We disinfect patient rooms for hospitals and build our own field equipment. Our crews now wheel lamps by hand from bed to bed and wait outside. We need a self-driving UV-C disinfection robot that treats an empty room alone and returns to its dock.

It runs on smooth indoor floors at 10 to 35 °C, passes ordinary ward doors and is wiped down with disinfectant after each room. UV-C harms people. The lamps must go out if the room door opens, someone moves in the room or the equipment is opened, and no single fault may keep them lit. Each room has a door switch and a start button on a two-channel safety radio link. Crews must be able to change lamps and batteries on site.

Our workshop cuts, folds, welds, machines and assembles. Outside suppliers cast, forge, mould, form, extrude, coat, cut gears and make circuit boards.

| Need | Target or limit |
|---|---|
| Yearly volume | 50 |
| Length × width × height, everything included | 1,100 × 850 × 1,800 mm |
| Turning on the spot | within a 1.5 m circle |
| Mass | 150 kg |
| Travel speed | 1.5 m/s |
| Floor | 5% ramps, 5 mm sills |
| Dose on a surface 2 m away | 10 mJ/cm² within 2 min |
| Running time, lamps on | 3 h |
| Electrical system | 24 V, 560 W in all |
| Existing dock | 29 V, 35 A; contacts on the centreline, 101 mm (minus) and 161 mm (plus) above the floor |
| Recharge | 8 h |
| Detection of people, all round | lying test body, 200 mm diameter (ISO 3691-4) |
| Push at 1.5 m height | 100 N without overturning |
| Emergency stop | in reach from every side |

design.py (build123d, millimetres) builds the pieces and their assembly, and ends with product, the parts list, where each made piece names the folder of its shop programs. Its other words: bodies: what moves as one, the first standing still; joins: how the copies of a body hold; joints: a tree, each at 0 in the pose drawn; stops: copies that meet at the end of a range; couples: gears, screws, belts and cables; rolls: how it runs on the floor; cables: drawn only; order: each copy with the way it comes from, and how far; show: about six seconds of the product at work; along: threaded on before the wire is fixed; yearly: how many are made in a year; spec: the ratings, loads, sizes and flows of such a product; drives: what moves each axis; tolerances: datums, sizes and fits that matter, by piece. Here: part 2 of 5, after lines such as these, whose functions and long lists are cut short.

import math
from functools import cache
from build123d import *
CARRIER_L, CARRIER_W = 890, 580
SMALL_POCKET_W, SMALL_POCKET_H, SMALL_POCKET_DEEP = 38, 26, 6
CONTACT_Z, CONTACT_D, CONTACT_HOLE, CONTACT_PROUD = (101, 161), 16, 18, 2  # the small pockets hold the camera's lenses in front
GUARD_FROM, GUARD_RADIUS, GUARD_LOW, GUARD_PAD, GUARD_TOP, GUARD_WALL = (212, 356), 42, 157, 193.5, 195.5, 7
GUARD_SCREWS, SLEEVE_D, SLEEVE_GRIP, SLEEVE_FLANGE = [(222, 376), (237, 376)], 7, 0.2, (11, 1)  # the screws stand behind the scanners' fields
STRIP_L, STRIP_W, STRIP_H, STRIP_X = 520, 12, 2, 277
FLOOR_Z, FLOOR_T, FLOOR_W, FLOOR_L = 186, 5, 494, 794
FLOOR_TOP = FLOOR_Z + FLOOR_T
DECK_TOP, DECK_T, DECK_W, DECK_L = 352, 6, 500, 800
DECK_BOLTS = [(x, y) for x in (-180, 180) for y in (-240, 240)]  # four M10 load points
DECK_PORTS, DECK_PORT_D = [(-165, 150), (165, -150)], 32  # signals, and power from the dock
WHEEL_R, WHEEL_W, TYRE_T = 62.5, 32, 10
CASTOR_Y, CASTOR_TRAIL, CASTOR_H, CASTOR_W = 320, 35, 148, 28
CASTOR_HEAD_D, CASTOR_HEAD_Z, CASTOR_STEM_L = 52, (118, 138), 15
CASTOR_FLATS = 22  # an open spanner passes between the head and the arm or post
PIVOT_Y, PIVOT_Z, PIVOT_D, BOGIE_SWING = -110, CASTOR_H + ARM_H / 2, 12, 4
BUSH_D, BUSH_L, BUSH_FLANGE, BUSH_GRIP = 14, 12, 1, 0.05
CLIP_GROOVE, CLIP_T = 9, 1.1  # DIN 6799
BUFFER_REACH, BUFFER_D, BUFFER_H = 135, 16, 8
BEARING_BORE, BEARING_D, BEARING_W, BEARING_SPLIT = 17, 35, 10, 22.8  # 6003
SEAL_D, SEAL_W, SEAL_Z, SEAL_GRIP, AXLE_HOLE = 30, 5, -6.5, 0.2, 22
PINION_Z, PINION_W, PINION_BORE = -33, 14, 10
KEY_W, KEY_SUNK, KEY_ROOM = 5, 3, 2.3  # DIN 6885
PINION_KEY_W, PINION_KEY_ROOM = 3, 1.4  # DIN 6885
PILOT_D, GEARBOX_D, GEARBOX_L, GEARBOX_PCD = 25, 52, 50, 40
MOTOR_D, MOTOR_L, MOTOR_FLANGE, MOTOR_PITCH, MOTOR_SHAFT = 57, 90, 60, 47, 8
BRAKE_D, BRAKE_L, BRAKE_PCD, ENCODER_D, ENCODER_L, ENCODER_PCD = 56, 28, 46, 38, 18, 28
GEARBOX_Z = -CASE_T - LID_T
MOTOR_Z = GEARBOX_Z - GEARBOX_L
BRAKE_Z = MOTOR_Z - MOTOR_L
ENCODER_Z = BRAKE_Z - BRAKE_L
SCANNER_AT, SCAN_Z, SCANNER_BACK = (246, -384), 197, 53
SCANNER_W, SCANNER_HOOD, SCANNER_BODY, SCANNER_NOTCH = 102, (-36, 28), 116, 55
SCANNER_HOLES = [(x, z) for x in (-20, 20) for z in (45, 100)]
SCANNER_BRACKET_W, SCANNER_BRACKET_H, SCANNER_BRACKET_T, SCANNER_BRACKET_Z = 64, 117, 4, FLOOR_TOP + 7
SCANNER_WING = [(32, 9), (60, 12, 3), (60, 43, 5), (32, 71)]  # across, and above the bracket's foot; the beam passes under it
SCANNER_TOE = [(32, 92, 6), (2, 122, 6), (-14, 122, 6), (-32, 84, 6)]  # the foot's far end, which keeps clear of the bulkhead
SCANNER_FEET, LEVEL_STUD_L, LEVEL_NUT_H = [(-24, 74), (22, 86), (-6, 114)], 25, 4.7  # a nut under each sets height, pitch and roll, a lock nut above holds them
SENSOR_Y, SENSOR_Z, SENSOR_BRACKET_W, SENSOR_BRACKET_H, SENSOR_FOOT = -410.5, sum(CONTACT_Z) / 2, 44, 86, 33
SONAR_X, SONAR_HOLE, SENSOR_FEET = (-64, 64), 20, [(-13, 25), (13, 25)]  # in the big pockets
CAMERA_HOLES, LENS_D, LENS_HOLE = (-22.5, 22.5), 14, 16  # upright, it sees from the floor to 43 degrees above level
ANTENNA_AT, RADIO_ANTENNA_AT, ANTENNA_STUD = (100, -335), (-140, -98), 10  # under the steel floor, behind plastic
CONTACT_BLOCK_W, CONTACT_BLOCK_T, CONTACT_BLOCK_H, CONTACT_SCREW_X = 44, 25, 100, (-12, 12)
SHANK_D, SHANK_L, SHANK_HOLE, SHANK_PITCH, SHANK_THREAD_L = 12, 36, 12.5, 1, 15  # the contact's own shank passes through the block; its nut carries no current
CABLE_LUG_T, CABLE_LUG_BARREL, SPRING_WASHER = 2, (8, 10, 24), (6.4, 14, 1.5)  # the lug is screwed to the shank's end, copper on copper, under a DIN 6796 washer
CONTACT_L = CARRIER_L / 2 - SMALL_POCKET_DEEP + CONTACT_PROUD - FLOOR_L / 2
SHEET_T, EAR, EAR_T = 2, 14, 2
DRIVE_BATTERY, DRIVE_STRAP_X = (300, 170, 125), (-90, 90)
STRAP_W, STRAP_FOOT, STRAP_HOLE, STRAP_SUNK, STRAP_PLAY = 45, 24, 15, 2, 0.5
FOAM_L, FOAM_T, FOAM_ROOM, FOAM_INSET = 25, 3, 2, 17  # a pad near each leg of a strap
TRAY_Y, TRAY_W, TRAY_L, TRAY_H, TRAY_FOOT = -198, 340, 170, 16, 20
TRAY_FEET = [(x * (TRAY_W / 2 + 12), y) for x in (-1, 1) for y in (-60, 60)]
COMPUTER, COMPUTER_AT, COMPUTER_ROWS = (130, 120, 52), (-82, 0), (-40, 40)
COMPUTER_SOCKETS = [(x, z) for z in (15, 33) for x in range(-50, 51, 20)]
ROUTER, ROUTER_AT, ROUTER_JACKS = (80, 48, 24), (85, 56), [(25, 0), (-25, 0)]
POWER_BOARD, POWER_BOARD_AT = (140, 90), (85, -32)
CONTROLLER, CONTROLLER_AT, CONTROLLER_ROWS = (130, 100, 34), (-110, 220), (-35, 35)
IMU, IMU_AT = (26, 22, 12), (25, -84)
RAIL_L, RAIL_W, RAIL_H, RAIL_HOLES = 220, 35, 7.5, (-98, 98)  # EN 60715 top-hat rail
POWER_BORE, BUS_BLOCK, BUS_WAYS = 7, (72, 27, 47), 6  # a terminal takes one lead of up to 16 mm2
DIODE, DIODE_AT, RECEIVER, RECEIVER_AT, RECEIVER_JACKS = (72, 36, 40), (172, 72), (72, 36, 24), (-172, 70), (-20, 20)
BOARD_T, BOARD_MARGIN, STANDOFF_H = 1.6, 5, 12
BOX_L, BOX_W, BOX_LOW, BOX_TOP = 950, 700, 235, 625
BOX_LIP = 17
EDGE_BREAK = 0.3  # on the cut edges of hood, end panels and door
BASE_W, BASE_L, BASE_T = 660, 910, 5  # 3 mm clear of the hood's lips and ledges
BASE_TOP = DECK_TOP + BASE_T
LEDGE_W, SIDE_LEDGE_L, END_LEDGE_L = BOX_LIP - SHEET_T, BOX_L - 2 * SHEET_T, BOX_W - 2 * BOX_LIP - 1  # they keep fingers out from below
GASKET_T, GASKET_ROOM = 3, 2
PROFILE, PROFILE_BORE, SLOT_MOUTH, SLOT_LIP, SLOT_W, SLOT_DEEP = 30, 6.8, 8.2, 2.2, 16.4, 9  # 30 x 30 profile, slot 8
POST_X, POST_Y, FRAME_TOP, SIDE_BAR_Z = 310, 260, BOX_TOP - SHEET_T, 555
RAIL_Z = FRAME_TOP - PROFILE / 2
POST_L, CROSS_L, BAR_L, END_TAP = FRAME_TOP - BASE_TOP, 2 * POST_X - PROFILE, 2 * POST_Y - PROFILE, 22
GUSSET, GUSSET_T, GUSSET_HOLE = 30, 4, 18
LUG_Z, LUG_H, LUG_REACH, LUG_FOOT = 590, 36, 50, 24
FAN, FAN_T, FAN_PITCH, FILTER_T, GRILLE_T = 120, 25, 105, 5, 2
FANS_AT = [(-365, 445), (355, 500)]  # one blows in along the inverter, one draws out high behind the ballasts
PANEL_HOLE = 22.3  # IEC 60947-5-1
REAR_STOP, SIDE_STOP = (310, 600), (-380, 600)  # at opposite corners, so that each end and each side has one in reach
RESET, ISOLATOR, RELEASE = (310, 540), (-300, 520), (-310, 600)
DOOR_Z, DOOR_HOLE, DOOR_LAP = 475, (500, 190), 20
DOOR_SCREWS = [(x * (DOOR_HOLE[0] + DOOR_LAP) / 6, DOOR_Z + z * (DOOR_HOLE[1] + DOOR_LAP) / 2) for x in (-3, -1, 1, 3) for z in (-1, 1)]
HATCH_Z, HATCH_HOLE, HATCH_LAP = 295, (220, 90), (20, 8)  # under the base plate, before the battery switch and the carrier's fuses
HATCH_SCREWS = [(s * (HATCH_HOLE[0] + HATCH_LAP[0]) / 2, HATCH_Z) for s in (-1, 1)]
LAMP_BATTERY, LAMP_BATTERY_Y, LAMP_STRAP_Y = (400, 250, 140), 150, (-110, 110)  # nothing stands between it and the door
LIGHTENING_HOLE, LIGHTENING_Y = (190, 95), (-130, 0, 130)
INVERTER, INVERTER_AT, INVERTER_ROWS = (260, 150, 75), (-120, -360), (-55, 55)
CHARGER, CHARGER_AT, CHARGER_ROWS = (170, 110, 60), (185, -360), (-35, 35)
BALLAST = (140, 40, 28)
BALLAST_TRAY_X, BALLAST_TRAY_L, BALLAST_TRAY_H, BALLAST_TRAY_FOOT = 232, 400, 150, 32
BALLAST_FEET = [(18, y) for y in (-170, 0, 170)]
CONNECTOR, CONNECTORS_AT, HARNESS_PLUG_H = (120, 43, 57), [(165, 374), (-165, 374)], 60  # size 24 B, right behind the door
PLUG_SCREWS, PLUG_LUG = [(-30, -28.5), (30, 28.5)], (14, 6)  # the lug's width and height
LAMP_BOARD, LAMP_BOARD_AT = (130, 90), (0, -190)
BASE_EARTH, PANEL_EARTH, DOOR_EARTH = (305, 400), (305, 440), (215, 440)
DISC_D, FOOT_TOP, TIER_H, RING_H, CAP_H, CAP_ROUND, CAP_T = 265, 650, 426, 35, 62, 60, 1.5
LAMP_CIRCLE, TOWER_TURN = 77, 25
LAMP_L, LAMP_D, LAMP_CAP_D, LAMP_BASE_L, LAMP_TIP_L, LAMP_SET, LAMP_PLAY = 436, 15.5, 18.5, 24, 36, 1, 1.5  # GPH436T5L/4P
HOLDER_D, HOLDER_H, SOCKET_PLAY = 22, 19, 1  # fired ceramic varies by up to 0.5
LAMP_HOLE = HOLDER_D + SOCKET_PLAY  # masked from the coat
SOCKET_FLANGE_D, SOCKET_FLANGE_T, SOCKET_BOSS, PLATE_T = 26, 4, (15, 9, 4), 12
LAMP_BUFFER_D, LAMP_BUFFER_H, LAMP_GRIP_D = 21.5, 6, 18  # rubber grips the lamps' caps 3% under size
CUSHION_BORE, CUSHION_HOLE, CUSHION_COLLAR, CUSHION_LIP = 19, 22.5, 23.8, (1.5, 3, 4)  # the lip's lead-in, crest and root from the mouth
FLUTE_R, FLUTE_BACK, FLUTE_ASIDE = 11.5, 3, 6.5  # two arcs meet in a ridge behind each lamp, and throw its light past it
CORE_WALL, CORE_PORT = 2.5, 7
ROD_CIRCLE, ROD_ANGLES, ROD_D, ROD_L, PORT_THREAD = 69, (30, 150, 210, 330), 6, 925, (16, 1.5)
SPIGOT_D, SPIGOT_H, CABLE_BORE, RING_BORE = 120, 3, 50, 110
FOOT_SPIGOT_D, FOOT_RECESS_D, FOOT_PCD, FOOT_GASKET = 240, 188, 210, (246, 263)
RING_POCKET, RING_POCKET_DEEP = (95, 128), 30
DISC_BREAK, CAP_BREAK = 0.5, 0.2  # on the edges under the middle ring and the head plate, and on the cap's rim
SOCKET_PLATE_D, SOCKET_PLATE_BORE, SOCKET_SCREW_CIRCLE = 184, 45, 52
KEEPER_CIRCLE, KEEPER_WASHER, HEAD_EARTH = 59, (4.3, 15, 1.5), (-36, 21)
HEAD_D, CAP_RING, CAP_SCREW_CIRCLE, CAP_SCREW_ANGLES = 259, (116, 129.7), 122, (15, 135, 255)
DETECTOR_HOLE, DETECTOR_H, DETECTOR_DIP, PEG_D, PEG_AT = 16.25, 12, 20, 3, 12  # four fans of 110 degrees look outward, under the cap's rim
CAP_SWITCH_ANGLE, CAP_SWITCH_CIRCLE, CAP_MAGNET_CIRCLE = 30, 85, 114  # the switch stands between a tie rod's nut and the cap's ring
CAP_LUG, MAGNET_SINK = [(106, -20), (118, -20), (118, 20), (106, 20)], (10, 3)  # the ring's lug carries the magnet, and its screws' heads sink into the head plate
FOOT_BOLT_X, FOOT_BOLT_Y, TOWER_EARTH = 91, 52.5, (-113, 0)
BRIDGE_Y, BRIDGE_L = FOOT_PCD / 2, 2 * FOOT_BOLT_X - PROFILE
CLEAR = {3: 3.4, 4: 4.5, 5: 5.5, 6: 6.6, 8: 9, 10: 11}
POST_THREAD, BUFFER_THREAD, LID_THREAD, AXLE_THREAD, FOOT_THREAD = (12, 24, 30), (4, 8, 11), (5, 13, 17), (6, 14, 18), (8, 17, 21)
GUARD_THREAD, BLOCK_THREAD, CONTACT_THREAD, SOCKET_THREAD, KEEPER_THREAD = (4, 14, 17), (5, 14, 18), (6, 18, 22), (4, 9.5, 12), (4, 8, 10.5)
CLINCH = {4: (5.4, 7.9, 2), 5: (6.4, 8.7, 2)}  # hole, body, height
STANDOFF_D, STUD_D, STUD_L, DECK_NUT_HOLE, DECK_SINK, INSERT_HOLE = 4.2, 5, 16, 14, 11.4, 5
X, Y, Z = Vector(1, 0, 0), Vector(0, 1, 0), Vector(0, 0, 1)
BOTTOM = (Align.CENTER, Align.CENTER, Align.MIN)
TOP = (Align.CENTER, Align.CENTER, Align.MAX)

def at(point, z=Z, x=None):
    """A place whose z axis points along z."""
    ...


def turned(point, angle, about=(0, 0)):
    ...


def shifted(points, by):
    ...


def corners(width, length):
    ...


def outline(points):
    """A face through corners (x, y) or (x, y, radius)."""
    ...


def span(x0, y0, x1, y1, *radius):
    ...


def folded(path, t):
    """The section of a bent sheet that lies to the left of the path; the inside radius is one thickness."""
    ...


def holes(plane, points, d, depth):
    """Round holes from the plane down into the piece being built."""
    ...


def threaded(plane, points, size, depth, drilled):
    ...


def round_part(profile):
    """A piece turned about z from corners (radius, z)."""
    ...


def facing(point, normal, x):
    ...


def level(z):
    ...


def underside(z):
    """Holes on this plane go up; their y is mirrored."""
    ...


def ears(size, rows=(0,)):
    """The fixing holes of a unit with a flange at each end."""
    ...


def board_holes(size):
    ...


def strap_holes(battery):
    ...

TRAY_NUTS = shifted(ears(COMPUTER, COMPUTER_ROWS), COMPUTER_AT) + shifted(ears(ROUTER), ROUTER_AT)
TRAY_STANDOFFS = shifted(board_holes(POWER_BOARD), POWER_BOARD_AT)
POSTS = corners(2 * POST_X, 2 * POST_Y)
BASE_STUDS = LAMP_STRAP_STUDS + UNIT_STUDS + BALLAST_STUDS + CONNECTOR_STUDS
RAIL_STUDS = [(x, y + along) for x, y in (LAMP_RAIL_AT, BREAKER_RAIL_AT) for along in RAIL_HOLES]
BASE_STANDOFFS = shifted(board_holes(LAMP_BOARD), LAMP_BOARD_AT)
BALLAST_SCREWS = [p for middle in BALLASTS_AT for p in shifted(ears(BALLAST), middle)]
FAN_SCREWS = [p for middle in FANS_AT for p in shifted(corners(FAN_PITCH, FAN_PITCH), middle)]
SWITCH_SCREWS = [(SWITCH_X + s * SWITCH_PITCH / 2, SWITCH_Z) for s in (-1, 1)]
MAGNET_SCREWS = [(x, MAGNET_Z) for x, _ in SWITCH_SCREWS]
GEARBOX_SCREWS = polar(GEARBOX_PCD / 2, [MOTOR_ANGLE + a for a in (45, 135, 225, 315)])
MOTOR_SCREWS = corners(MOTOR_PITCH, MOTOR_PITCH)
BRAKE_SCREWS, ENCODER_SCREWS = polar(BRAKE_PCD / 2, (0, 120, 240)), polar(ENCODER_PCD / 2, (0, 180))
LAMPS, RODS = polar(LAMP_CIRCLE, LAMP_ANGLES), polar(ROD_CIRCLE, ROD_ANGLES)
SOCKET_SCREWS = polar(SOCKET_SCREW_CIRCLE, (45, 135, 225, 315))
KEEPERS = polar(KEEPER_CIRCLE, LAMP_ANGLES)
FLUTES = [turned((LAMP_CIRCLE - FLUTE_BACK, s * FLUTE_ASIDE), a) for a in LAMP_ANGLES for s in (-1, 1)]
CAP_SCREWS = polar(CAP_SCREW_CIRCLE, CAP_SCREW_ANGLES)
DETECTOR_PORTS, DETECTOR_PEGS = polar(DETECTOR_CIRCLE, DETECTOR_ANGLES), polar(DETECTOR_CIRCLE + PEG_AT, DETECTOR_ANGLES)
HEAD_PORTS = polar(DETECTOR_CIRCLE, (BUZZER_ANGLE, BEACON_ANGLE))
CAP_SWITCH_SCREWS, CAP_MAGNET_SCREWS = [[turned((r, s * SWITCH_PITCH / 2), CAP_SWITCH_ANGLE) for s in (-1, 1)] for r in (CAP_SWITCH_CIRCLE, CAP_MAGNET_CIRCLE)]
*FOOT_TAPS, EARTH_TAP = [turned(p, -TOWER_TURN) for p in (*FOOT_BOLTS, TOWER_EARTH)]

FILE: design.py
# ================================================================ brackets and trays of the carrier
@cache
def make_scanner_bracket():
    """The scanner's axis is the origin; its back lies on the upright, and the foot stands on three levelling nuts."""
    half, t = SCANNER_BRACKET_W / 2, SCANNER_BRACKET_T
    heel = SCANNER_BACK + 3 * t
    with BuildPart() as bracket:
        extrude(Plane.YZ * folded([(SCANNER_BACK, SCANNER_BRACKET_H), (SCANNER_BACK, 0), (heel, 0)], t), half, both=True)
        fillet(bracket.edges().filter_by(Axis.Y).group_by(Axis.Z)[-1], 5)
        extrude(outline([(-half, heel), (half, heel), *SCANNER_TOE]), t)
        for s in (-1, 1):
            extrude(Plane.XZ.offset(-SCANNER_BACK) * outline([(s * p[0], *p[1:]) for p in SCANNER_WING]), t, dir=Y)
        holes(level(t), SCANNER_FEET, CLEAR[5], t)
        holes(Plane.XZ.offset(-SCANNER_BACK), shifted(SCANNER_HOLES, (0, SCAN_Z - SCANNER_BRACKET_Z)), CLEAR[5], t)
    return bracket.part


@cache
def make_sensor_bracket():
    """It hangs under the floor, and takes an ultrasonic sensor or the camera."""
    with BuildPart() as bracket:
        extrude(Plane.YZ * folded([(0, SENSOR_BRACKET_H), (0, 0), (SENSOR_FOOT, 0)], SHEET_T), SENSOR_BRACKET_W / 2, both=True)
        fillet(bracket.edges().filter_by(Axis.Y).group_by(Axis.Z)[-1], 5)
        holes(level(SHEET_T), SENSOR_FEET, CLEAR[5], SHEET_T)
        holes(Plane.XZ, [(0, FLOOR_Z - SENSOR_Z)], 18.4, SHEET_T)
        holes(Plane.XZ, [(0, FLOOR_Z - SENSOR_Z + z) for z in CAMERA_HOLES], CLEAR[3], SHEET_T)
    return bracket.part


def make_contact_block():
    with BuildPart() as block:
        Box(CONTACT_BLOCK_W, CONTACT_BLOCK_T, CONTACT_BLOCK_H, align=TOP)
        holes(Plane.XZ.offset(CONTACT_BLOCK_T / 2), [(0, z - FLOOR_Z) for z in CONTACT_Z], SHANK_HOLE, CONTACT_BLOCK_T)
        threaded(level(0), [(x, 0) for x in CONTACT_SCREW_X], *BLOCK_THREAD)
    return block.part


CONTACT_PROFILE = [(0, CONTACT_L), (CONTACT_D / 2 - 1, CONTACT_L), (CONTACT_D / 2, CONTACT_L - 1), (CONTACT_D / 2, 0), (SHANK_D / 2, 0),
                   (SHANK_D / 2, 0.6 - SHANK_L), (SHANK_D / 2 - 0.6, -SHANK_L), (0, -SHANK_L)]


@cache
def make_charging_contact():
    with BuildPart() as contact:
        add(round_part(CONTACT_PROFILE))
        threaded(underside(-SHANK_L), [(0, 0)], *CONTACT_THREAD)
    return contact.part


def hat(width, height, foot):
    """The section of a bent hat, by its outside width and height."""
    half, out = width / 2, width / 2 + foot
    return folded([(out, SHEET_T), (half, SHEET_T), (half, height), (-half, height), (-half, SHEET_T), (-out, SHEET_T)], SHEET_T)


def strap(battery):
    """It spans the battery along x."""
    with BuildPart() as band:
        extrude(Plane.XZ * hat(battery[1] + 2 * (STRAP_PLAY + SHEET_T), battery[2] - STRAP_SUNK + SHEET_T, STRAP_FOOT - SHEET_T), STRAP_W / 2, both=True)
        holes(level(SHEET_T), [(x, 0) for x in strap_holes(battery)], CLEAR[6], SHEET_T)
    return band.part


@cache
def make_drive_battery_strap():
    return strap(DRIVE_BATTERY)


@cache
def make_lamp_battery_strap():
    return strap(LAMP_BATTERY)


def make_electronics_tray():
    with BuildPart() as tray:
        extrude(Plane.XZ * hat(TRAY_W, TRAY_H, TRAY_FOOT), TRAY_L / 2, both=True)
        holes(level(SHEET_T), TRAY_FEET, CLEAR[6], SHEET_T)
        holes(level(TRAY_H), TRAY_NUTS, CLINCH[4][0], SHEET_T)
        holes(level(TRAY_H), TRAY_STANDOFFS, STANDOFF_D, SHEET_T)
    return tray.part


def circuit_board(size):
    with BuildPart() as board:
        with BuildSketch():
            RectangleRounded(*size, 3)
        extrude(amount=BOARD_T)
        holes(level(BOARD_T), board_holes(size), 3.2, BOARD_T)
    return board.part


def make_power_board():
    return circuit_board(POWER_BOARD)


def make_lamp_control_board():
    return circuit_board(LAMP_BOARD)


# ================================================================ box
def make_base_plate():
    with BuildPart() as plate:
        with BuildSketch():
            RectangleRounded(BASE_W, BASE_L, 10)
            with Locations(*[(0, LAMP_BATTERY_Y + y) for y in LIGHTENING_Y]):
                RectangleRounded(*LIGHTENING_HOLE, 15, mode=Mode.SUBTRACT)
        extrude(amount=BASE_T)
        top = level(BASE_T)
        holes(top, DECK_BOLTS, CLEAR[10], BASE_T)
        holes(top, POSTS, CLEAR[8], BASE_T)
        holes(top, DECK_PORTS, DECK_PORT_D + 16, BASE_T)
        holes(top, [*BASE_STUDS, *RAIL_STUDS, BASE_EARTH], STUD_D, BASE_T)
        holes(top, BASE_STANDOFFS, STANDOFF_D, BASE_T)
    return plate.part


def profile_corners():
    """The corners of the slotted profile, once round."""
    half, lip, floor = PROFILE / 2, PROFILE / 2 - SLOT_LIP, PROFILE / 2 - SLOT_DEEP
    slot = [(half, SLOT_MOUTH / 2), (lip, SLOT_MOUTH / 2), (lip, SLOT_W / 2), (floor + SLOT_W / 2 - 4.4, SLOT_W / 2), (floor, 4.4)]
    quarter = [*[(x, -y) for x, y in slot], *slot[::-1], (half, half, 2)]
    return [(*turned(p, a), *p[2:]) for a in (0, 90, 180, 270) for p in quarter]


def profile(length, cross_x=(), cross_y=(), tapped=(0, 1)):
    """A length of profile along z, with clearance holes across it and its ends tapped M8."""
    with BuildPart() as bar:
        extrude(outline(profile_corners()), length)
        holes(level(length), [(0, 0)], PROFILE_BORE, length)
        for end in tapped:
            holes(level(length) if end else underside(0), [(0, 0)], 8, END_TAP)
        if cross_x:
            holes(Plane.YZ.offset(PROFILE / 2), [(0, z) for z in cross_x], CLEAR[8], PROFILE)
        if cross_y:
            holes(Plane.XZ.offset(PROFILE / 2), [(0, z) for z in cross_y], CLEAR[8], PROFILE)
    return bar.part


FRAME_POST = (POST_L, [RAIL_Z - BASE_TOP], [SIDE_BAR_Z - BASE_TOP], (0,))
CROSS_RAIL = (CROSS_L, [CROSS_L / 2 + s * FOOT_BOLT_X for s in (-1, 1)], [], (0, 1))
SIDE_BAR = (BAR_L, [], [], (0, 1))
TOWER_BAR = (BAR_L, [BAR_L / 2 + s * BRIDGE_Y for s in (-1, 1)], [BAR_L / 2 + s * FOOT_BOLT_Y for s in (-1, 1)], (0, 1))
TOWER_BRIDGE = (BRIDGE_L, [], [BRIDGE_L / 2], (0, 1))


@cache
def make_frame_post():
    return profile(*FRAME_POST)


@cache
def make_cross_rail():
    return profile(*CROSS_RAIL)


@cache
def make_side_bar():
    return profile(*SIDE_BAR)


@cache
def make_tower_bar():
    return profile(*TOWER_BAR)


@cache
def make_tower_bridge():
    return profile(*TOWER_BRIDGE)


def opening_edges(face):
    """The rims of a face's openings that a hand goes into; holes for fasteners and switches stay sharp."""
    return [edge for wire in face.inner_wires() if wire.length > 2 * math.pi * PANEL_HOLE for edge in wire.edges()]


def make_hood(deburred=True):
    """Top and both long sides in one sheet; z from the floor. Its edges have the brake's radius"""
    half = BOX_W / 2
    with BuildPart() as hood:
        section = folded([(half - BOX_LIP, BOX_LOW), (half, BOX_LOW), (half, BOX_TOP), (-half, BOX_TOP), (-half, BOX_LOW), (BOX_LIP - half, BOX_LOW)], SHEET_T)
        extrude(Plane.XZ * section, BOX_L / 2 - SHEET_T, both=True)
        holes(level(BOX_TOP), [(0, 0)], FOOT_SPIGOT_D + 4, SHEET_T)
        far_side = Plane.YZ.offset(SHEET_T - half)
        holes(far_side, FANS_AT, FAN - 6, SHEET_T)
        holes(far_side, [SIDE_STOP], PANEL_HOLE, SHEET_T)
        holes(far_side, FAN_SCREWS, CLEAR[4], SHEET_T)
        if deburred:
            lips = [e for e in hood.edges().filter_by(Axis.Y) if abs(abs(e.center().X) - half + BOX_LIP) < 0.01]
            chamfer(lips + [e for face in hood.faces().filter_by(GeomType.PLANE) for e in opening_edges(face)], EDGE_BREAK)
    return hood.part


@cache
def make_front_panel(deburred=True):
    """Its outer face is y = 0, and the lip points to +y; z from the floor."""
    half, lip, relief = BOX_W / 2, BOX_W / 2 - BOX_LIP - 1, BOX_LOW + 2 * SHEET_T + 1
    with BuildPart() as panel:
        extrude(Plane.YZ * folded([(0, BOX_TOP), (0, BOX_LOW), (BOX_LIP, BOX_LOW)], SHEET_T), lip, both=True)
        for s in (-1, 1):
            edge = [(lip, relief), (lip + SHEET_T, relief), (lip + SHEET_T, BOX_LOW), (half, BOX_LOW, 2 * SHEET_T), (half, BOX_TOP, 2 * SHEET_T), (lip, BOX_TOP)]
            extrude(Plane.XZ * outline([(s * p[0], *p[1:]) for p in edge]), SHEET_T, dir=Y)
        if deburred:
            rim = [e for e in panel.faces().sort_by(Axis.Y)[0].edges() if abs(e.center().X) > lip + SHEET_T + 0.01 or e.center().Z > BOX_TOP - 0.01]
            chamfer(rim + list(panel.edges().filter_by(Axis.X).group_by(Axis.Y)[-1]), EDGE_BREAK)
    return panel.part


def make_rear_panel(deburred=True):
    """Drawn as the front panel is, and fitted half a turn round."""
    flip = lambda points: [(-x, z) for x, z in points]
    with BuildPart() as panel:
        add(make_front_panel(deburred))
        with BuildSketch(Plane.XZ):
            with Locations((0, DOOR_Z)):
                RectangleRounded(*DOOR_HOLE, 10)
            with Locations((0, HATCH_Z)):
                RectangleRounded(*HATCH_HOLE, 10)
        extrude(amount=-SHEET_T, mode=Mode.SUBTRACT)
        holes(Plane.XZ, flip(DOOR_SCREWS + HATCH_SCREWS), CLINCH[4][0], SHEET_T)
        holes(Plane.XZ, flip([REAR_STOP, RESET, ISOLATOR, RELEASE]), PANEL_HOLE, SHEET_T)
        holes(Plane.XZ, flip([PANEL_EARTH]), STUD_D, SHEET_T)
        holes(Plane.XZ, flip(SWITCH_SCREWS), CLEAR[4], SHEET_T)
        if deburred:
            chamfer([e for face in panel.faces().filter_by(Plane.XZ) for e in opening_edges(face)], EDGE_BREAK)
    return panel.part


def door_outline():
    """Its lower part closes the opening before the battery switch and the carrier's fuses, so that one switch guards both."""
    half, low = HATCH_HOLE[0] / 2 + HATCH_LAP[0], DOOR_Z - DOOR_HOLE[1] / 2 - DOOR_LAP
    with BuildSketch() as sketch:
        with Locations((0, DOOR_Z)):
            RectangleRounded(DOOR_HOLE[0] + 2 * DOOR_LAP, DOOR_HOLE[1] + 2 * DOOR_LAP, 8)
        add(span(-half, HATCH_Z - HATCH_HOLE[1] / 2 - HATCH_LAP[1], half, DOOR_Z, 8))
        fillet([v for v in sketch.vertices() if abs(v.X) < half + 1 and abs(v.Y - low) < 0.01], 8)
    return sketch.sketch.face()


def make_service_door(deburred=True):
    """Across, and up from the floor."""
    with BuildPart() as door:
        extrude(door_outline(), SHEET_T, dir=Z)
        if deburred:
            chamfer(door.faces().filter_by(Plane.XY).edges(), EDGE_BREAK)
        holes(level(SHEET_T), DOOR_SCREWS + HATCH_SCREWS, CLEAR[5], SHEET_T)
        holes(level(SHEET_T), MAGNET_SCREWS, CLEAR[4], SHEET_T)
        holes(level(SHEET_T), [DOOR_EARTH], STUD_D, SHEET_T)
    return door.part


def make_door_gasket():
    with BuildPart() as gasket:
        with BuildSketch():
            add(door_outline())
            with Locations((0, DOOR_Z)):
                RectangleRounded(*DOOR_HOLE, 10, mode=Mode.SUBTRACT)
            with Locations((0, HATCH_Z)):
                RectangleRounded(*HATCH_HOLE, 10, mode=Mode.SUBTRACT)
        extrude(amount=GASKET_T)
        holes(level(GASKET_T), DOOR_SCREWS + HATCH_SCREWS, CLEAR[5], GASKET_T)
    return gasket.part


def ledge(length):
    """It lies along x; its edge on y = 0 is welded to the hood."""
    with BuildPart() as strip:
        extrude(span(-length / 2, 0, length / 2, LEDGE_W), -SHEET_T)
    return strip.part


@cache
def make_side_ledge():
    return ledge(SIDE_LEDGE_L)


@cache
def make_end_ledge():
    return ledge(END_LEDGE_L)


LUG_HOLE = BOX_W / 2 - SHEET_T - POST_X


@cache
def make_hood_lug():
    """The foot is welded to the hood on x = 0; the long leg lies on a post, on y = 0."""
    with BuildPart() as lug:
        extrude(folded([(0, LUG_FOOT), (0, 0), (LUG_REACH, 0)], SHEET_T), LUG_H / 2, both=True)
        with BuildSketch(Plane.XZ):
            with Locations((LUG_HOLE, 0)):
                SlotOverall(10, 7)
        extrude(amount=-SHEET_T, mode=Mode.SUBTRACT)
    return lug.part


@cache
def make_ballast_tray():
    with BuildPart() as tray:
        extrude(Plane.XZ * folded([(0, BALLAST_TRAY_H), (0, 0), (BALLAST_TRAY_FOOT, 0)], SHEET_T), BALLAST_TRAY_L / 2, both=True)
        fillet(tray.edges().filter_by(Axis.X).group_by(Axis.Z)[-1], 8)
        holes(level(SHEET_T), BALLAST_FEET, CLEAR[6], SHEET_T)
        holes(Plane.YZ.offset(SHEET_T), BALLAST_SCREWS, CLINCH[4][0], SHEET_T)
    return tray.part


# ================================================================ tower
FOOT_H = FOOT_TOP - FRAME_TOP
FOOT_PROFILE = [(CABLE_BORE / 2, SPIGOT_H), (SPIGOT_D / 2 - 0.5, SPIGOT_H), (SPIGOT_D / 2, SPIGOT_H - 0.5), (SPIGOT_D / 2, 0), (DISC_D / 2 - 1, 0), (DISC_D / 2, -1),
                (DISC_D / 2, BOX_TOP + GASKET_ROOM - FOOT_TOP), (FOOT_SPIGOT_D / 2, BOX_TOP + GASKET_ROOM - FOOT_TOP), (FOOT_SPIGOT_D / 2, -FOOT_H),
                (FOOT_RECESS_D / 2, -FOOT_H), (FOOT_RECESS_D / 2, -PLATE_T), (CABLE_BORE / 2, -PLATE_T)]
RING_PROFILE = [(RING_BORE / 2, RING_H + SPIGOT_H), (SPIGOT_D / 2 - 0.5, RING_H + SPIGOT_H), (SPIGOT_D / 2, RING_H + SPIGOT_H - 0.5), (SPIGOT_D / 2, RING_H),
                (DISC_D / 2 - 1, RING_H), (DISC_D / 2, RING_H - 1), (DISC_D / 2, 1), (DISC_D / 2 - 1, 0),
                (SPIGOT_D / 2, 0), (SPIGOT_D / 2, 0.5 - SPIGOT_H), (SPIGOT_D / 2 - 0.5, -SPIGOT_H), (RING_BORE / 2, -SPIGOT_H)]
HEAD_PROFILE = [(CABLE_BORE / 2, PLATE_T - 1.5), (CABLE_BORE / 2 + 1.5, PLATE_T), (HEAD_D / 2 - 0.5, PLATE_T), (HEAD_D / 2, PLATE_T - 0.5),
                (HEAD_D / 2, DISC_BREAK), (HEAD_D / 2 - DISC_BREAK, 0), (SPIGOT_D / 2, 0), (SPIGOT_D / 2, 0.5 - SPIGOT_H), (SPIGOT_D / 2 - 0.5, -SPIGOT_H), (CABLE_BORE / 2, -SPIGOT_H)]
SOCKET_SEAT_D, SOCKET_SEAT_DEEP = SOCKET_FLANGE_D + 1.5 * SOCKET_PLAY, SOCKET_FLANGE_T + SOCKET_PLAY / 2  # the ceramic floats


def make_tower_foot():
    """Its top face is z = 0."""
    with BuildPart() as foot:
        add(round_part(FOOT_PROFILE))
        holes(level(0), LAMPS, LAMP_HOLE, PLATE_T)
        holes(level(SOCKET_SEAT_DEEP - PLATE_T), LAMPS, SOCKET_SEAT_D, SOCKET_SEAT_DEEP)
        holes(level(0), RODS, ROD_D, PLATE_T)
        threaded(underside(-PLATE_T), SOCKET_SCREWS, *SOCKET_THREAD)
        threaded(underside(-FOOT_H), [(x, -y) for x, y in FOOT_TAPS], *FOOT_THREAD)
        threaded(underside(-FOOT_H), [(EARTH_TAP[0], -EARTH_TAP[1])], *SOCKET_THREAD)
    return foot.part


def make_foot_gasket():
    with BuildPart() as gasket:
        with BuildSketch():
            Circle(FOOT_GASKET[1] / 2)
            Circle(FOOT_GASKET[0] / 2, mode=Mode.SUBTRACT)
        extrude(amount=GASKET_T)
    return gasket.part


def make_middle_ring():
    with BuildPart() as ring:
        add(round_part(RING_PROFILE))
        with BuildSketch():
            Circle(RING_POCKET[1])
            Circle(RING_POCKET[0], mode=Mode.SUBTRACT)
        extrude(amount=RING_POCKET_DEEP, mode=Mode.SUBTRACT)
        chamfer(ring.edges(Select.LAST).filter_by(GeomType.CIRCLE).filter_by(lambda e: round(e.radius, 2) in RING_POCKET).group_by(Axis.Z)[0], DISC_BREAK)
        holes(level(RING_H), LAMPS, CUSHION_HOLE, RING_H)
        holes(level(RING_H), RODS, CLEAR[6], RING_H)
    return ring.part


def make_head_plate():
    top = level(PLATE_T)
    with BuildPart() as plate:
        add(round_part(HEAD_PROFILE))
        holes(top, LAMPS, LAMP_HOLE, PLATE_T)
        holes(top, LAMPS, SOCKET_SEAT_D, SOCKET_SEAT_DEEP)
        holes(top, RODS, CLEAR[6], PLATE_T)
        threaded(top, KEEPERS, *KEEPER_THREAD)
        threaded(top, [HEAD_EARTH], *SOCKET_THREAD)
        holes(top, DETECTOR_PORTS, DETECTOR_HOLE, PLATE_T)
        holes(top, DETECTOR_PEGS, PEG_D, PLATE_T)
        holes(top, HEAD_PORTS, PORT_THREAD[0], PLATE_T)
        holes(top, CAP_SCREWS, CLEAR[4], PLATE_T)
        holes(top, CAP_SWITCH_SCREWS, CLEAR[4], PLATE_T)
        holes(top, CAP_MAGNET_SCREWS, *MAGNET_SINK)
    return plate.part


@cache
def core_section():
    """A tube with a twin reflector flute behind each lamp and a port for each tie rod."""
    with BuildSketch() as room:
        Circle(LAMP_CIRCLE - CORE_WALL)
        with Locations(*FLUTES):
            Circle(FLUTE_R + CORE_WALL, mode=Mode.SUBTRACT)
        with Locations(*RODS):
            Circle(CORE_PORT / 2 + CORE_WALL, mode=Mode.SUBTRACT)
        fillet(room.vertices(), 1.5)
    with BuildSketch() as section:
        Circle(LAMP_CIRCLE)
        with Locations(*FLUTES):
            Circle(FLUTE_R, mode=Mode.SUBTRACT)
        fillet(section.vertices(), 1)
        add(room.sketch, mode=Mode.SUBTRACT)
        with Locations(*RODS):
            Circle(CORE_PORT / 2, mode=Mode.SUBTRACT)
    return section.sketch.face()


@cache
def make_reflector_core():
    with BuildPart() as core:
        extrude(core_section(), TIER_H, dir=Z)
    return core.part


def make_socket_plate():
    with BuildPart() as plate:
        with BuildSketch():
            Circle(SOCKET_PLATE_D / 2)
            Circle(SOCKET_PLATE_BORE / 2, mode=Mode.SUBTRACT)
            with Locations(*LAMPS):
                SlotOverall(SOCKET_BOSS[0] + SOCKET_PLAY, SOCKET_BOSS[1] + 0.6, mode=Mode.SUBTRACT)  # its flanks keep the socket from turning
        extrude(amount=SHEET_T)
        holes(level(SHEET_T), RODS, 18, SHEET_T)
        holes(level(SHEET_T), SOCKET_SCREWS, CLEAR[4], SHEET_T)
    return plate.part


LAMP_ROOM = LAMP_L + LAMP_SET - TIER_H + LAMP_PLAY  # how deep the ring takes a lamp's blind end

@cache
def make_lamp_cushion():
    """A silicone sleeve that lies loose in the ring. Its web keeps the lamps of both tiers in their sockets; a lip at each mouth, free to swell, grips their caps."""
    r, bore, collar, top = HOLDER_D / 2, CUSHION_BORE / 2, CUSHION_COLLAR / 2, RING_H + HOLDER_H
    lead, crest, root = CUSHION_LIP
    mouth = [(bore, LAMP_ROOM), (bore, root - HOLDER_H), (LAMP_GRIP_D / 2, crest - HOLDER_H), (LAMP_GRIP_D / 2, lead - HOLDER_H), (bore + 0.25, -HOLDER_H)]
    return round_part([(0, LAMP_ROOM), *mouth, (r - 0.5, -HOLDER_H), (r, lead - HOLDER_H), (r, RING_H), (collar, RING_H), (collar, RING_H + 3), (r, RING_H + 4),
                       (r, top), *[(x, RING_H - z) for x, z in mouth[::-1]], (0, RING_H - LAMP_ROOM)])


def make_cap():
    r = DISC_D / 2
    with BuildPart() as cap:
        add(round_part([(r, 0), (r, CAP_H, CAP_ROUND), (0, CAP_H), (0, CAP_H - CAP_T), (r - CAP_T, CAP_H - CAP_T, CAP_ROUND - CAP_T), (r - CAP_T, 0)]))
        chamfer(cap.edges().group_by(Axis.Z)[0], CAP_BREAK)
    return cap.part


def make_cap_ring():
    with BuildPart() as ring:
        with BuildSketch():
            Circle(CAP_RING[1])
            Circle(CAP_RING[0], mode=Mode.SUBTRACT)
            add(outline([(*turned(p, CAP_SWITCH_ANGLE), 3) for p in CAP_LUG]))
        extrude(amount=SHEET_T)
        holes(level(SHEET_T), CAP_SCREWS, CLINCH[4][0], SHEET_T)
        holes(level(SHEET_T), CAP_MAGNET_SCREWS, CLEAR[4], SHEET_T)
    return ring.part


# ================================================================ bought: fasteners
def hexagon(across, z0, z1, mode=Mode.ADD):
    with BuildSketch(level(z0)) as sketch:
        RegularPolygon(across / 2, 6, major_radius=False)
    extrude(sketch.sketch, z1 - z0, dir=Z, mode=mode)


def screw(head, d, length, key, top, deep):
    with BuildPart() as part:
        add(round_part([(0, -length), (0.38 * d, -length), (d / 2, 0.12 * d - length), *head, (0, top)]))
        hexagon(key, top - deep, top, Mode.SUBTRACT)
    return part.part


@cache
def make_cap_screw(d, length):
    """ISO 4762"""
    r, key = {3: (2.75, 2.5), 4: (3.5, 3), 5: (4.25, 4), 6: (5, 5), 8: (6.5, 6), 10: (8, 8)}[d]
    return screw([(d / 2, 0), (r, 0), (r, 0.9 * d), (r - 0.09 * d, d)], d, length, key, d, 0.55 * d)


@cache
def make_button_screw(d, length):
    """ISO 7380"""
    r, key = {3: (2.85, 2), 4: (3.8, 2.5), 5: (4.75, 3), 6: (5.25, 4), 8: (7, 5)}[d]
    return screw([(d / 2, 0), (r, 0), (r, 0.08 * d), (0.8 * r, 0.33 * d), (0.5 * r, 0.55 * d)], d, length, key, 0.55 * d, 0.33 * d)


@cache
def make_countersunk_screw(d, length):
    """ISO 10642"""
    return screw([(d / 2, -0.62 * d), (1.12 * d, 0)], d, length, 3, 0, 2.2)


@cache
def make_ring(bore, d, h):
    """A washer, standoff, insert or bearing ring."""
    return round_part([(bore / 2, 0), (d / 2, 0), (d / 2, h), (bore / 2, h)])


@cache
def make_nut(d, across, h, flange=0):
    with BuildPart() as nut:
        hexagon(across, 0, h)
        if flange:
            Cylinder(flange / 2, 1, align=BOTTOM)
        holes(level(h), [(0, 0)], d, h)
    return nut.part


@cache
def make_press_nut(d, hole, body, h, shank=0.9):
    return round_part([(d / 2, -shank), (hole / 2, -shank), (hole / 2, 0), (body / 2, 0), (body / 2, h), (d / 2, h)])


@cache
def make_guard_sleeve():
    """It stands on the floor, so that the screw clamps steel and not rubber."""
    (flange, t), bore, foot = SLEEVE_FLANGE, 5.3 / 2, FLOOR_TOP - GUARD_PAD
    return round_part([(bore, foot), (SLEEVE_D / 2, foot), (SLEEVE_D / 2, 0), (flange / 2, 0), (flange / 2, t), (bore, t)])


@cache
def make_insert():
    return round_part([(2, -8), (2.5, -8), (2.5, 0), (2, 0)])


@cache
def make_pin(d, z0, z1):
    """A dowel, stud or threaded rod."""
    return round_part([(0, z0), (d / 2 - 0.4, z0), (d / 2, z0 + 0.4), (d / 2, z1 - 0.4), (d / 2 - 0.4, z1), (0, z1)])


@cache
def make_e_clip():
    with BuildPart() as clip:
        with BuildSketch():
            Circle(9.25)
            Circle(CLIP_GROOVE / 2, mode=Mode.SUBTRACT)
            Polygon((0, -3.8), (10, -3.8), (10, 3.8), (0, 3.8), align=None, mode=Mode.SUBTRACT)
        extrude(amount=CLIP_T)
    return clip.part


@cache
def make_key(length):
    with BuildPart() as key:
        with BuildSketch():
            SlotOverall(length, KEY_W)
        extrude(amount=KEY_W)
    return key.part


@cache
def make_slot_nut():
    """The face of the profile is z = 0; the slot runs along x."""
    half = [(3.9, -0.6), (3.9, -SLOT_LIP), (7.8, -SLOT_LIP), (7.8, -5), (4.8, -8)]
    with BuildPart() as nut:
        extrude(Plane.YZ * outline([*half, *[(-y, z) for y, z in half[::-1]]]), 9, both=True)
        holes(level(0), [(0, 0)], 6, 9)
    return nut.part


@cache
def make_gusset():
    with BuildPart() as gusset:
        extrude(outline([(0, 0), (GUSSET, 0), (GUSSET, GUSSET_T), (GUSSET_T, GUSSET), (0, GUSSET)]), 14, both=True)
        extrude(span(GUSSET_T, GUSSET_T, GUSSET, GUSSET), 11, both=True, mode=Mode.SUBTRACT)
        holes(Plane.XZ, [(GUSSET_HOLE, 0)], CLEAR[6], GUSSET_T)
        holes(Plane.YZ.offset(GUSSET_T), [(GUSSET_HOLE, 0)], CLEAR[6], GUSSET_T)
    return gusset.part


@cache
def make_grommet(hole, t):
    r = hole / 2
    return round_part([(r - 2, -1.5), (r + 1, -1.5), (r + 1, 0), (r, 0), (r, t), (r + 1, t), (r + 1, t + 1.5), (r - 2, t + 1.5)])


# ================================================================ bought: running gear
@cache
def make_pivot_bush():
    r = (BUSH_D + BUSH_GRIP) / 2
    return round_part([(PIVOT_D / 2, -BUSH_L), (r, -BUSH_L), (r, 0), (10, 0), (10, BUSH_FLANGE), (PIVOT_D / 2, BUSH_FLANGE)])


@cache
def make_buffer():
    return round_part([(0, -6), (2, -6), (2, 0), (BUFFER_D / 2, 0), (BUFFER_D / 2, BUFFER_H), (0, BUFFER_H)])


@cache
def make_shaft_seal():
    bore, r = BEARING_BORE / 2, (SEAL_D + SEAL_GRIP) / 2
    return round_part([(bore, 1), (bore + 1.5, 1), (bore + 1.5, 3.5), (r - 1.5, 3.5), (r - 1.5, 0), (r, 0), (r, SEAL_W), (bore + 1, SEAL_W), (bore, 3)])


def lead_outlet(radius, z, d):
    with Locations(at((0, radius - 2, z), Y)):
        Cylinder(d / 2, 5, align=BOTTOM)


@cache
def make_gearbox_case():
    with BuildPart() as case:
        add(round_part([(8.5, GEARBOX_Z + 3), (PILOT_D / 2, GEARBOX_Z + 3), (PILOT_D / 2, GEARBOX_Z), (GEARBOX_D / 2, GEARBOX_Z), (GEARBOX_D / 2, MOTOR_Z), (8.5, MOTOR_Z),
                        (8.5, MOTOR_Z + 16), (21, MOTOR_Z + 16), (21, GEARBOX_Z - 14), (8.5, GEARBOX_Z - 14)]))
        with BuildSketch(level(MOTOR_Z)):
            RectangleRounded(MOTOR_FLANGE, MOTOR_FLANGE, 5)
            Circle(8.5, mode=Mode.SUBTRACT)
        extrude(amount=10)
        holes(underside(MOTOR_Z), [(0, 0)], 36, 2.5)
        holes(level(GEARBOX_Z), GEARBOX_SCREWS, 4, 10)
        holes(underside(MOTOR_Z), MOTOR_SCREWS, 4, 10)
    return case.part


@cache
def make_gearbox_output():
    end, r = PINION_Z + PINION_W - 0.5, PINION_BORE / 2
    with BuildPart() as output:
        add(round_part([(0, end), (r, end), (r, PINION_Z), (7, PINION_Z), (7, GEARBOX_Z + 3), (8.45, GEARBOX_Z + 3), (8.45, GEARBOX_Z - 14.1), (20.9, GEARBOX_Z - 14.1),
                        (20.9, MOTOR_Z + 16.1), (6.5, MOTOR_Z + 16.1), (6.5, MOTOR_Z + 29), (0, MOTOR_Z + 29)]))
        with BuildSketch(facing((r - 1.8, 0, PINION_Z + PINION_W / 2), X, Z)):
            SlotOverall(11, PINION_KEY_W)
        extrude(amount=PINION_KEY_W)
        holes(level(end), [(0, 0)], 4, 11)
    return output.part


@cache
def make_gearbox_sun():
    return round_part([(MOTOR_SHAFT / 2, MOTOR_Z + 3), (8.45, MOTOR_Z + 3), (8.45, MOTOR_Z + 15.9), (6.45, MOTOR_Z + 15.9), (6.45, MOTOR_Z + 28.9), (0, MOTOR_Z + 28.9),
                       (0, MOTOR_Z + 21), (MOTOR_SHAFT / 2, MOTOR_Z + 21)])


@cache
def make_motor_stator():
    bore = MOTOR_SHAFT / 2 + 0.03
    with BuildPart() as stator:
        with BuildSketch(level(MOTOR_Z)):
            RectangleRounded(MOTOR_FLANGE, MOTOR_FLANGE, 5)
            Circle(20, mode=Mode.SUBTRACT)
        extrude(amount=-8)
        add(round_part([(bore, MOTOR_Z + 2), (18, MOTOR_Z + 2), (18, MOTOR_Z), (MOTOR_D / 2, MOTOR_Z), (MOTOR_D / 2, BRAKE_Z), (bore, BRAKE_Z),
                        (bore, BRAKE_Z + 12), (16.5, BRAKE_Z + 12), (16.5, MOTOR_Z - 10), (bore, MOTOR_Z - 10)]))
        lead_outlet(MOTOR_D / 2, BRAKE_Z + 20, 11)
        holes(level(MOTOR_Z), MOTOR_SCREWS, CLEAR[4], 8)
        holes(level(BRAKE_Z + 10), BRAKE_SCREWS, 4, 10)
    return stator.part


@cache
def make_motor_rotor():
    r = MOTOR_SHAFT / 2
    return round_part([(0, MOTOR_Z + 20), (r, MOTOR_Z + 20), (r, MOTOR_Z - 10.1), (16, MOTOR_Z - 10.1), (16, BRAKE_Z + 12.1), (r, BRAKE_Z + 12.1), (r, ENCODER_Z - 13), (0, ENCODER_Z - 13)])


@cache
def make_brake_body():
    with BuildPart() as brake:
        add(round_part([(5, BRAKE_Z), (BRAKE_D / 2, BRAKE_Z), (BRAKE_D / 2, ENCODER_Z), (5, ENCODER_Z), (5, BRAKE_Z - 9), (19, BRAKE_Z - 9), (19, BRAKE_Z - 3), (5, BRAKE_Z - 3)]))
        lead_outlet(BRAKE_D / 2, BRAKE_Z - 14, 7)
        with Locations((0, BRAKE_D / 2 - 2, ENCODER_Z + 4)):
            Box(8, 26, 3, align=(Align.CENTER, Align.MIN, Align.CENTER))  # hand release
        holes(level(BRAKE_Z), BRAKE_SCREWS, CLEAR[4], BRAKE_L)
        holes(level(ENCODER_Z + 10), ENCODER_SCREWS, 3, 10)
    return brake.part


@cache
def make_brake_disc():
    return round_part([(MOTOR_SHAFT / 2, BRAKE_Z - 3.1), (18.9, BRAKE_Z - 3.1), (18.9, BRAKE_Z - 8.9), (MOTOR_SHAFT / 2, BRAKE_Z - 8.9)])


@cache
def make_encoder_body():
    end = ENCODER_Z - ENCODER_L
    with BuildPart() as encoder:
        add(round_part([(5, ENCODER_Z), (ENCODER_D / 2, ENCODER_Z), (ENCODER_D / 2, end), (0, end), (0, end + 3), (5, end + 3), (5, ENCODER_Z - 10), (11, ENCODER_Z - 10),
                        (11, ENCODER_Z - 4), (5, ENCODER_Z - 4)]))
        lead_outlet(ENCODER_D / 2, ENCODER_Z - 11, 7)
        holes(level(ENCODER_Z), ENCODER_SCREWS, CLEAR[3], ENCODER_L)
    return encoder.part


@cache
def make_encoder_disc():
    return round_part([(MOTOR_SHAFT / 2, ENCODER_Z - 4.1), (10.9, ENCODER_Z - 4.1), (10.9, ENCODER_Z - 9.9), (MOTOR_SHAFT / 2, ENCODER_Z - 9.9)])


def kingpin(play):
    top = CASTOR_HEAD_Z[1]
    return [(0, top - 11 - play), (16 + play, top - 11 - play), (16 + play, top - 5 + play), (13 + play, top - 5 + play), (13 + play, top + 0.05)]


@cache
def make_castor_stem():
    """The castor's origin lies on the floor under its swivel; the wheel trails to +y."""
    with BuildPart() as stem:
        add(round_part([*kingpin(0), (6, CASTOR_HEAD_Z[1] + 0.05), (6, CASTOR_H + CASTOR_STEM_L), (0, CASTOR_H + CASTOR_STEM_L)]))
        hexagon(CASTOR_FLATS, CASTOR_HEAD_Z[1] + 0.05, CASTOR_H)
    return stem.part


@cache
def make_castor_fork():
    hood, half = WHEEL_R + 4, CASTOR_W / 2 + 4.5
    with BuildPart() as fork:
        with BuildSketch(Plane.YZ):
            with Locations((CASTOR_TRAIL, WHEEL_R)):
                Circle(hood)
            add(outline([(-20, CASTOR_HEAD_Z[1]), (-20, CASTOR_HEAD_Z[0]), (CASTOR_TRAIL - 18, 98, 22), (CASTOR_TRAIL - 18, WHEEL_R - 14, 18), (CASTOR_TRAIL + hood + 5, WHEEL_R - 44),
                         (CASTOR_TRAIL + hood + 5, CASTOR_HEAD_Z[1])]), mode=Mode.INTERSECT)
        extrude(amount=half, both=True)
        fillet([e for e in fork.edges().filter_by(GeomType.CIRCLE) if e.radius > WHEEL_R], 4)
        add(round_part([(0, CASTOR_HEAD_Z[0] - 10), (CASTOR_HEAD_D / 2 - 9, CASTOR_HEAD_Z[0] - 10), (CASTOR_HEAD_D / 2, CASTOR_HEAD_Z[0] + 4, 10), (CASTOR_HEAD_D / 2, CASTOR_HEAD_Z[1] - 7, 2),
                        (CASTOR_HEAD_D / 2 - 8, CASTOR_HEAD_Z[1], 2), (0, CASTOR_HEAD_Z[1])]))
        with Locations(at((0, CASTOR_TRAIL, WHEEL_R), X)):
            Cylinder(WHEEL_R + 1.5, CASTOR_W + 1, mode=Mode.SUBTRACT)
            Cylinder(4, 2 * half + 2)
        add(round_part([*kingpin(0.05), (0, CASTOR_HEAD_Z[1] + 0.05)]), mode=Mode.SUBTRACT)
    return fork.part


@cache
def make_castor_wheel():
    r, half = WHEEL_R - 8, CASTOR_W / 2
    return round_part([(4.03, -half - 0.4), (12, -half - 0.4), (12, -half), (r, -half), (r, half), (12, half), (12, half + 0.4), (4.03, half + 0.4)])


@cache
def make_castor_tread():
    r, half = WHEEL_R - 8, CASTOR_W / 2
    return round_part([(r, -half), (WHEEL_R, -half, 7), (WHEEL_R, half, 7), (r, half)])


# ================================================================ bought: sensors and electrics
@cache
def make_scanner():
    """Head down; the scan plane is z = 0 and the back faces +y."""
    low, high = SCANNER_HOOD
    with BuildPart() as scanner:
        with BuildSketch(level(high)):
            add(outline([(-SCANNER_W / 2, SCANNER_BACK, 4), (-SCANNER_W / 2, -SCANNER_BACK, 49), (SCANNER_W / 2, -SCANNER_BACK, 49), (SCANNER_W / 2, SCANNER_BACK, 4)]))
        extrude(amount=SCANNER_BODY - high)
        add(round_part([(0, low), (47, low, 3), (47.5, low + 16), (46, low + 18), (50, high), (0, high)]))
        with Locations((0, 30, SCANNER_BODY)):
            Box(50, 24, 10, align=BOTTOM)  # system plug
        holes(facing((0, SCANNER_BACK, 0), Y, X), [(x, -z) for x, z in SCANNER_HOLES], 5, 10)
    return scanner.part


def make_depth_camera():
    """Its back is z = 0; the lenses reach to the floors of the small pockets."""
    with BuildPart() as camera:
        with BuildSketch():
            SlotOverall(90, 25)
        extrude(amount=25)
        with Locations(*[(z - SENSOR_Z, 0) for z in CONTACT_Z]):
            Cylinder(LENS_D / 2, CARRIER_L / 2 - SMALL_POCKET_DEEP + SENSOR_Y, align=BOTTOM)
        holes(level(6), [(x, 0) for x in CAMERA_HOLES], 3, 6)
    return camera.part


@cache
def make_antenna():
    r = ANTENNA_STUD / 2
    return round_part([(0, -45), (7, -45, 5), (9, 0), (r, 0), (r, 13), (0, 13)])


@cache
def make_sonar():
    return round_part([(0, -30), (6, -30), (6, -20), (9, -20), (9, 0), (12, 0), (12, 4), (9, 4), (9, 24), (7, 24), (7, 23), (0, 23)])


@cache
def make_cable_lug():
    """Its palm lies on z = 0, and its barrel points along +x."""
    (d, start, end), half = CABLE_LUG_BARREL, SPRING_WASHER[1] / 2
    with BuildPart() as lug:
        extrude(span(-half, -half, start + 2, half, 4), CABLE_LUG_T)
        with Locations(at((start, 0, d / 2 + 0.5), X)):
            Cylinder(d / 2, end - start, align=BOTTOM)
        holes(level(CABLE_LUG_T), [(0, 0)], SPRING_WASHER[0], CABLE_LUG_T)
    return lug.part


@cache
def make_light_strip():
    with BuildPart() as strip:
        extrude(Plane.XZ * outline([(-STRIP_W / 2, 0), (STRIP_W / 2, 0), (STRIP_W / 2, STRIP_H, 1), (-STRIP_W / 2, STRIP_H, 1)]), STRIP_L / 2, both=True)
    return strip.part


def flanged_unit(size, rows, hole, fins=0, sockets=()):
    """A cased unit with a flange at each end; sockets are (x, width) or (x, width, z) on its +y face."""
    length, width, height = size
    with BuildPart() as unit:
        Box(length, width, height, align=BOTTOM)
        fillet(unit.edges().filter_by(Axis.X).group_by(Axis.Z)[-1], 2)
        Box(length + 2 * EAR, width, EAR_T, align=BOTTOM)
        holes(level(EAR_T), ears(size, rows), hole, EAR_T)
        if fins:
            with Locations(level(height)), GridLocations(0, (width - 12) / fins, 1, fins):
                Box(length, 4, 6, align=TOP, mode=Mode.SUBTRACT)
        for x, wide, *z in sockets:
            with Locations((x, width / 2, z[0] if z else height / 2)):
                Box(wide, 6, 9)
    return unit.part


def make_computer():
    return flanged_unit(COMPUTER, COMPUTER_ROWS, CLEAR[4], 12, [(x, 14, z) for x, z in COMPUTER_SOCKETS])


def make_router():
    with BuildPart() as router:
        add(flanged_unit(ROUTER, (0,), CLEAR[4], 0, [(x, 13) for x in (-27, -9, 9, 27)]))
        with Locations(*[(x, y, ROUTER[2]) for x, y in ROUTER_JACKS]):
            Cylinder(4, 8, align=BOTTOM)
    return router.part


def make_motor_controller():
    return flanged_unit(CONTROLLER, CONTROLLER_ROWS, CLEAR[5], 9, [(x, 14) for x in range(-54, 55, 18)])


def make_inertial_sensor():
    return flanged_unit(IMU, (0,), CLEAR[5])


def bus_terminals(size, ways):
    return [((k + 0.5) * size[0] / ways - size[0] / 2, 0) for k in range(ways)]


@cache
def make_terminal_unit(size, ways):
    """A distribution block or the blocking diode: one row of power terminals on top."""
    with BuildPart() as unit:
        add(flanged_unit(size, (0,), CLEAR[6]))
        holes(level(size[2]), bus_terminals(size, ways), POWER_BORE, 3)
    return unit.part


def make_radio_receiver():
    with BuildPart() as receiver:
        add(flanged_unit(RECEIVER, (0,), CLEAR[6]))
        with Locations(*[(x, 0, RECEIVER[2]) for x in RECEIVER_JACKS]):
            Cylinder(4, 8, align=BOTTOM)
    return receiver.part


def make_inverter():
    return flanged_unit(INVERTER, INVERTER_ROWS, CLEAR[6], 14, [(-90, 16), (-60, 16), (100, 30)])


def make_charger():
    return flanged_unit(CHARGER, CHARGER_ROWS, CLEAR[6], 10, [(-50, 24), (50, 24)])


@cache
def make_ballast():
    return flanged_unit(BALLAST, (0,), CLEAR[4], 0, [(-50, 14), (0, 18), (40, 18)])


def battery(size, straps):
    """A pack with a groove for each strap and two posts on its +x end."""
    length, width, height = size
    with BuildPart() as pack:
        Box(length, width, height, align=BOTTOM)
        fillet(pack.edges().filter_by(Axis.X).group_by(Axis.Z)[-1], 10)
        fillet(pack.edges().filter_by(Axis.X).group_by(Axis.Z)[0], 2)
        with Locations(*[(x, 0, height) for x in straps]):
            Box(STRAP_W + 1, width, STRAP_SUNK + FOAM_ROOM, align=TOP, mode=Mode.SUBTRACT)
        with Locations(*[(length / 2 - 18, y, height) for y in (-40, 40)]):
            Cylinder(8, 12, align=BOTTOM)
    return pack.part


@cache
def make_battery_pad():
    with BuildPart() as pad:
        Box(STRAP_W, FOAM_L, FOAM_T, align=TOP)
    return pad.part


def make_drive_battery():
    return battery(DRIVE_BATTERY, DRIVE_STRAP_X)


def make_lamp_battery():
    return battery(LAMP_BATTERY, LAMP_STRAP_Y)


@cache
def make_mounting_rail():
    half = [(12.5, 1), (12.5, RAIL_H), (RAIL_W / 2, RAIL_H), (RAIL_W / 2, RAIL_H - 1), (13.5, RAIL_H - 1), (13.5, 0)]
    with BuildPart() as rail:
        extrude(Plane.YZ * outline([*half, *[(-y, z) for y, z in half[::-1]]]), RAIL_L / 2, both=True)
        holes(level(1), [(x, 0) for x in RAIL_HOLES], 6.2, 1)
    return rail.part


@cache
def make_rail_device(width, depth, height, ways, bore):
    """A unit that clips on the top-hat rail, with a row of terminals on each shoulder."""
    half = [(RAIL_W / 2, RAIL_H), (RAIL_W / 2, RAIL_H - 1), (RAIL_W / 2 - 0.6, RAIL_H - 1), (RAIL_W / 2, RAIL_H - 4), (depth / 2, RAIL_H - 4), (depth / 2, height - 18), (22, height - 18), (22, height)]
    with BuildPart() as device:
        extrude(Plane.YZ * outline([*half, *[(-y, z) for y, z in half[::-1]]]), width / 2, both=True)
        holes(level(height - 18), [((k + 0.5) * width / ways - width / 2, s * (depth / 2 - 9)) for k in range(ways) for s in (-1, 1)], bore, 3)
    return device.part


# width, depth, height, terminals a side and their bore
MAIN_FUSE, FUSE, PLUS_BLOCK = (27, 84, 76, 1, POWER_BORE), (18, 80, 70, 1, POWER_BORE), (27, 70, 62, 3, POWER_BORE)
CONTACTOR, RELAY, SAFETY = (36, 84, 72, 3, POWER_BORE), (27, 84, 68, 2, POWER_BORE), (52.5, 100, 110, 7, 6.5)
BREAKER, MONITOR, TERMINALS = (36, 84, 72, 2, 5), (18, 84, 68, 2, 5), (30, 70, 50, 4, 5)


@cache
def make_deck_socket():
    return round_part([(0, -DECK_T - 16), (DECK_PORT_D / 2, -DECK_T - 16), (DECK_PORT_D / 2, 0), (20, 0), (20, 3), (14, 3), (14, 26), (0, 26)])


def locking_lugs(z, height, hole):
    for x, y in PLUG_SCREWS:
        extrude(level(z) * span(x - PLUG_LUG[0] / 2, y / 2, x + PLUG_LUG[0] / 2, y + math.copysign(PLUG_LUG[0] / 2, y), 5), height)
    holes(level(z + height), PLUG_SCREWS, hole, height)


@cache
def make_harness_socket():
    """A surface-mounted housing with a tapped lug on each long side."""
    length, width, height = CONNECTOR
    with BuildPart() as housing:
        add(flanged_unit(CONNECTOR, (0,), CLEAR[6]))
        locking_lugs(height - 12, 12, 5)
        extrude(level(height) * span(5 - length / 2, 5 - width / 2, length / 2 - 5, width / 2 - 5, 3), -12, mode=Mode.SUBTRACT)
    return housing.part


@cache
def make_harness_plug():
    """It seats on z = 0."""
    length, width, _ = CONNECTOR
    with BuildPart() as plug:
        extrude(span(-length / 2, -width / 2, length / 2, width / 2, 4), HARNESS_PLUG_H)
        fillet(plug.faces().sort_by(Axis.Z)[-1].edges(), 3)
        locking_lugs(0, PLUG_LUG[1], CLEAR[5])
        extrude(span(5.2 - length / 2, 5.2 - width / 2, length / 2 - 5.2, width / 2 - 5.2, 3), -11)
        chamfer(plug.faces().sort_by(Axis.Z)[0].edges(), 1)
    return plug.part


@cache
def make_fan():
    with BuildPart() as fan:
        with BuildSketch():
            RectangleRounded(FAN, FAN, 6)
            Circle(FAN / 2 - 3, mode=Mode.SUBTRACT)
            Circle(22)
        extrude(amount=FAN_T)
        with Locations((0, 0, FAN_T / 2)), PolarLocations(38, 7):
            Box(42, 26, 1.5, rotation=(40, 0, 0))
        holes(level(FAN_T), corners(FAN_PITCH, FAN_PITCH), 4.3, FAN_T)
    return fan.part
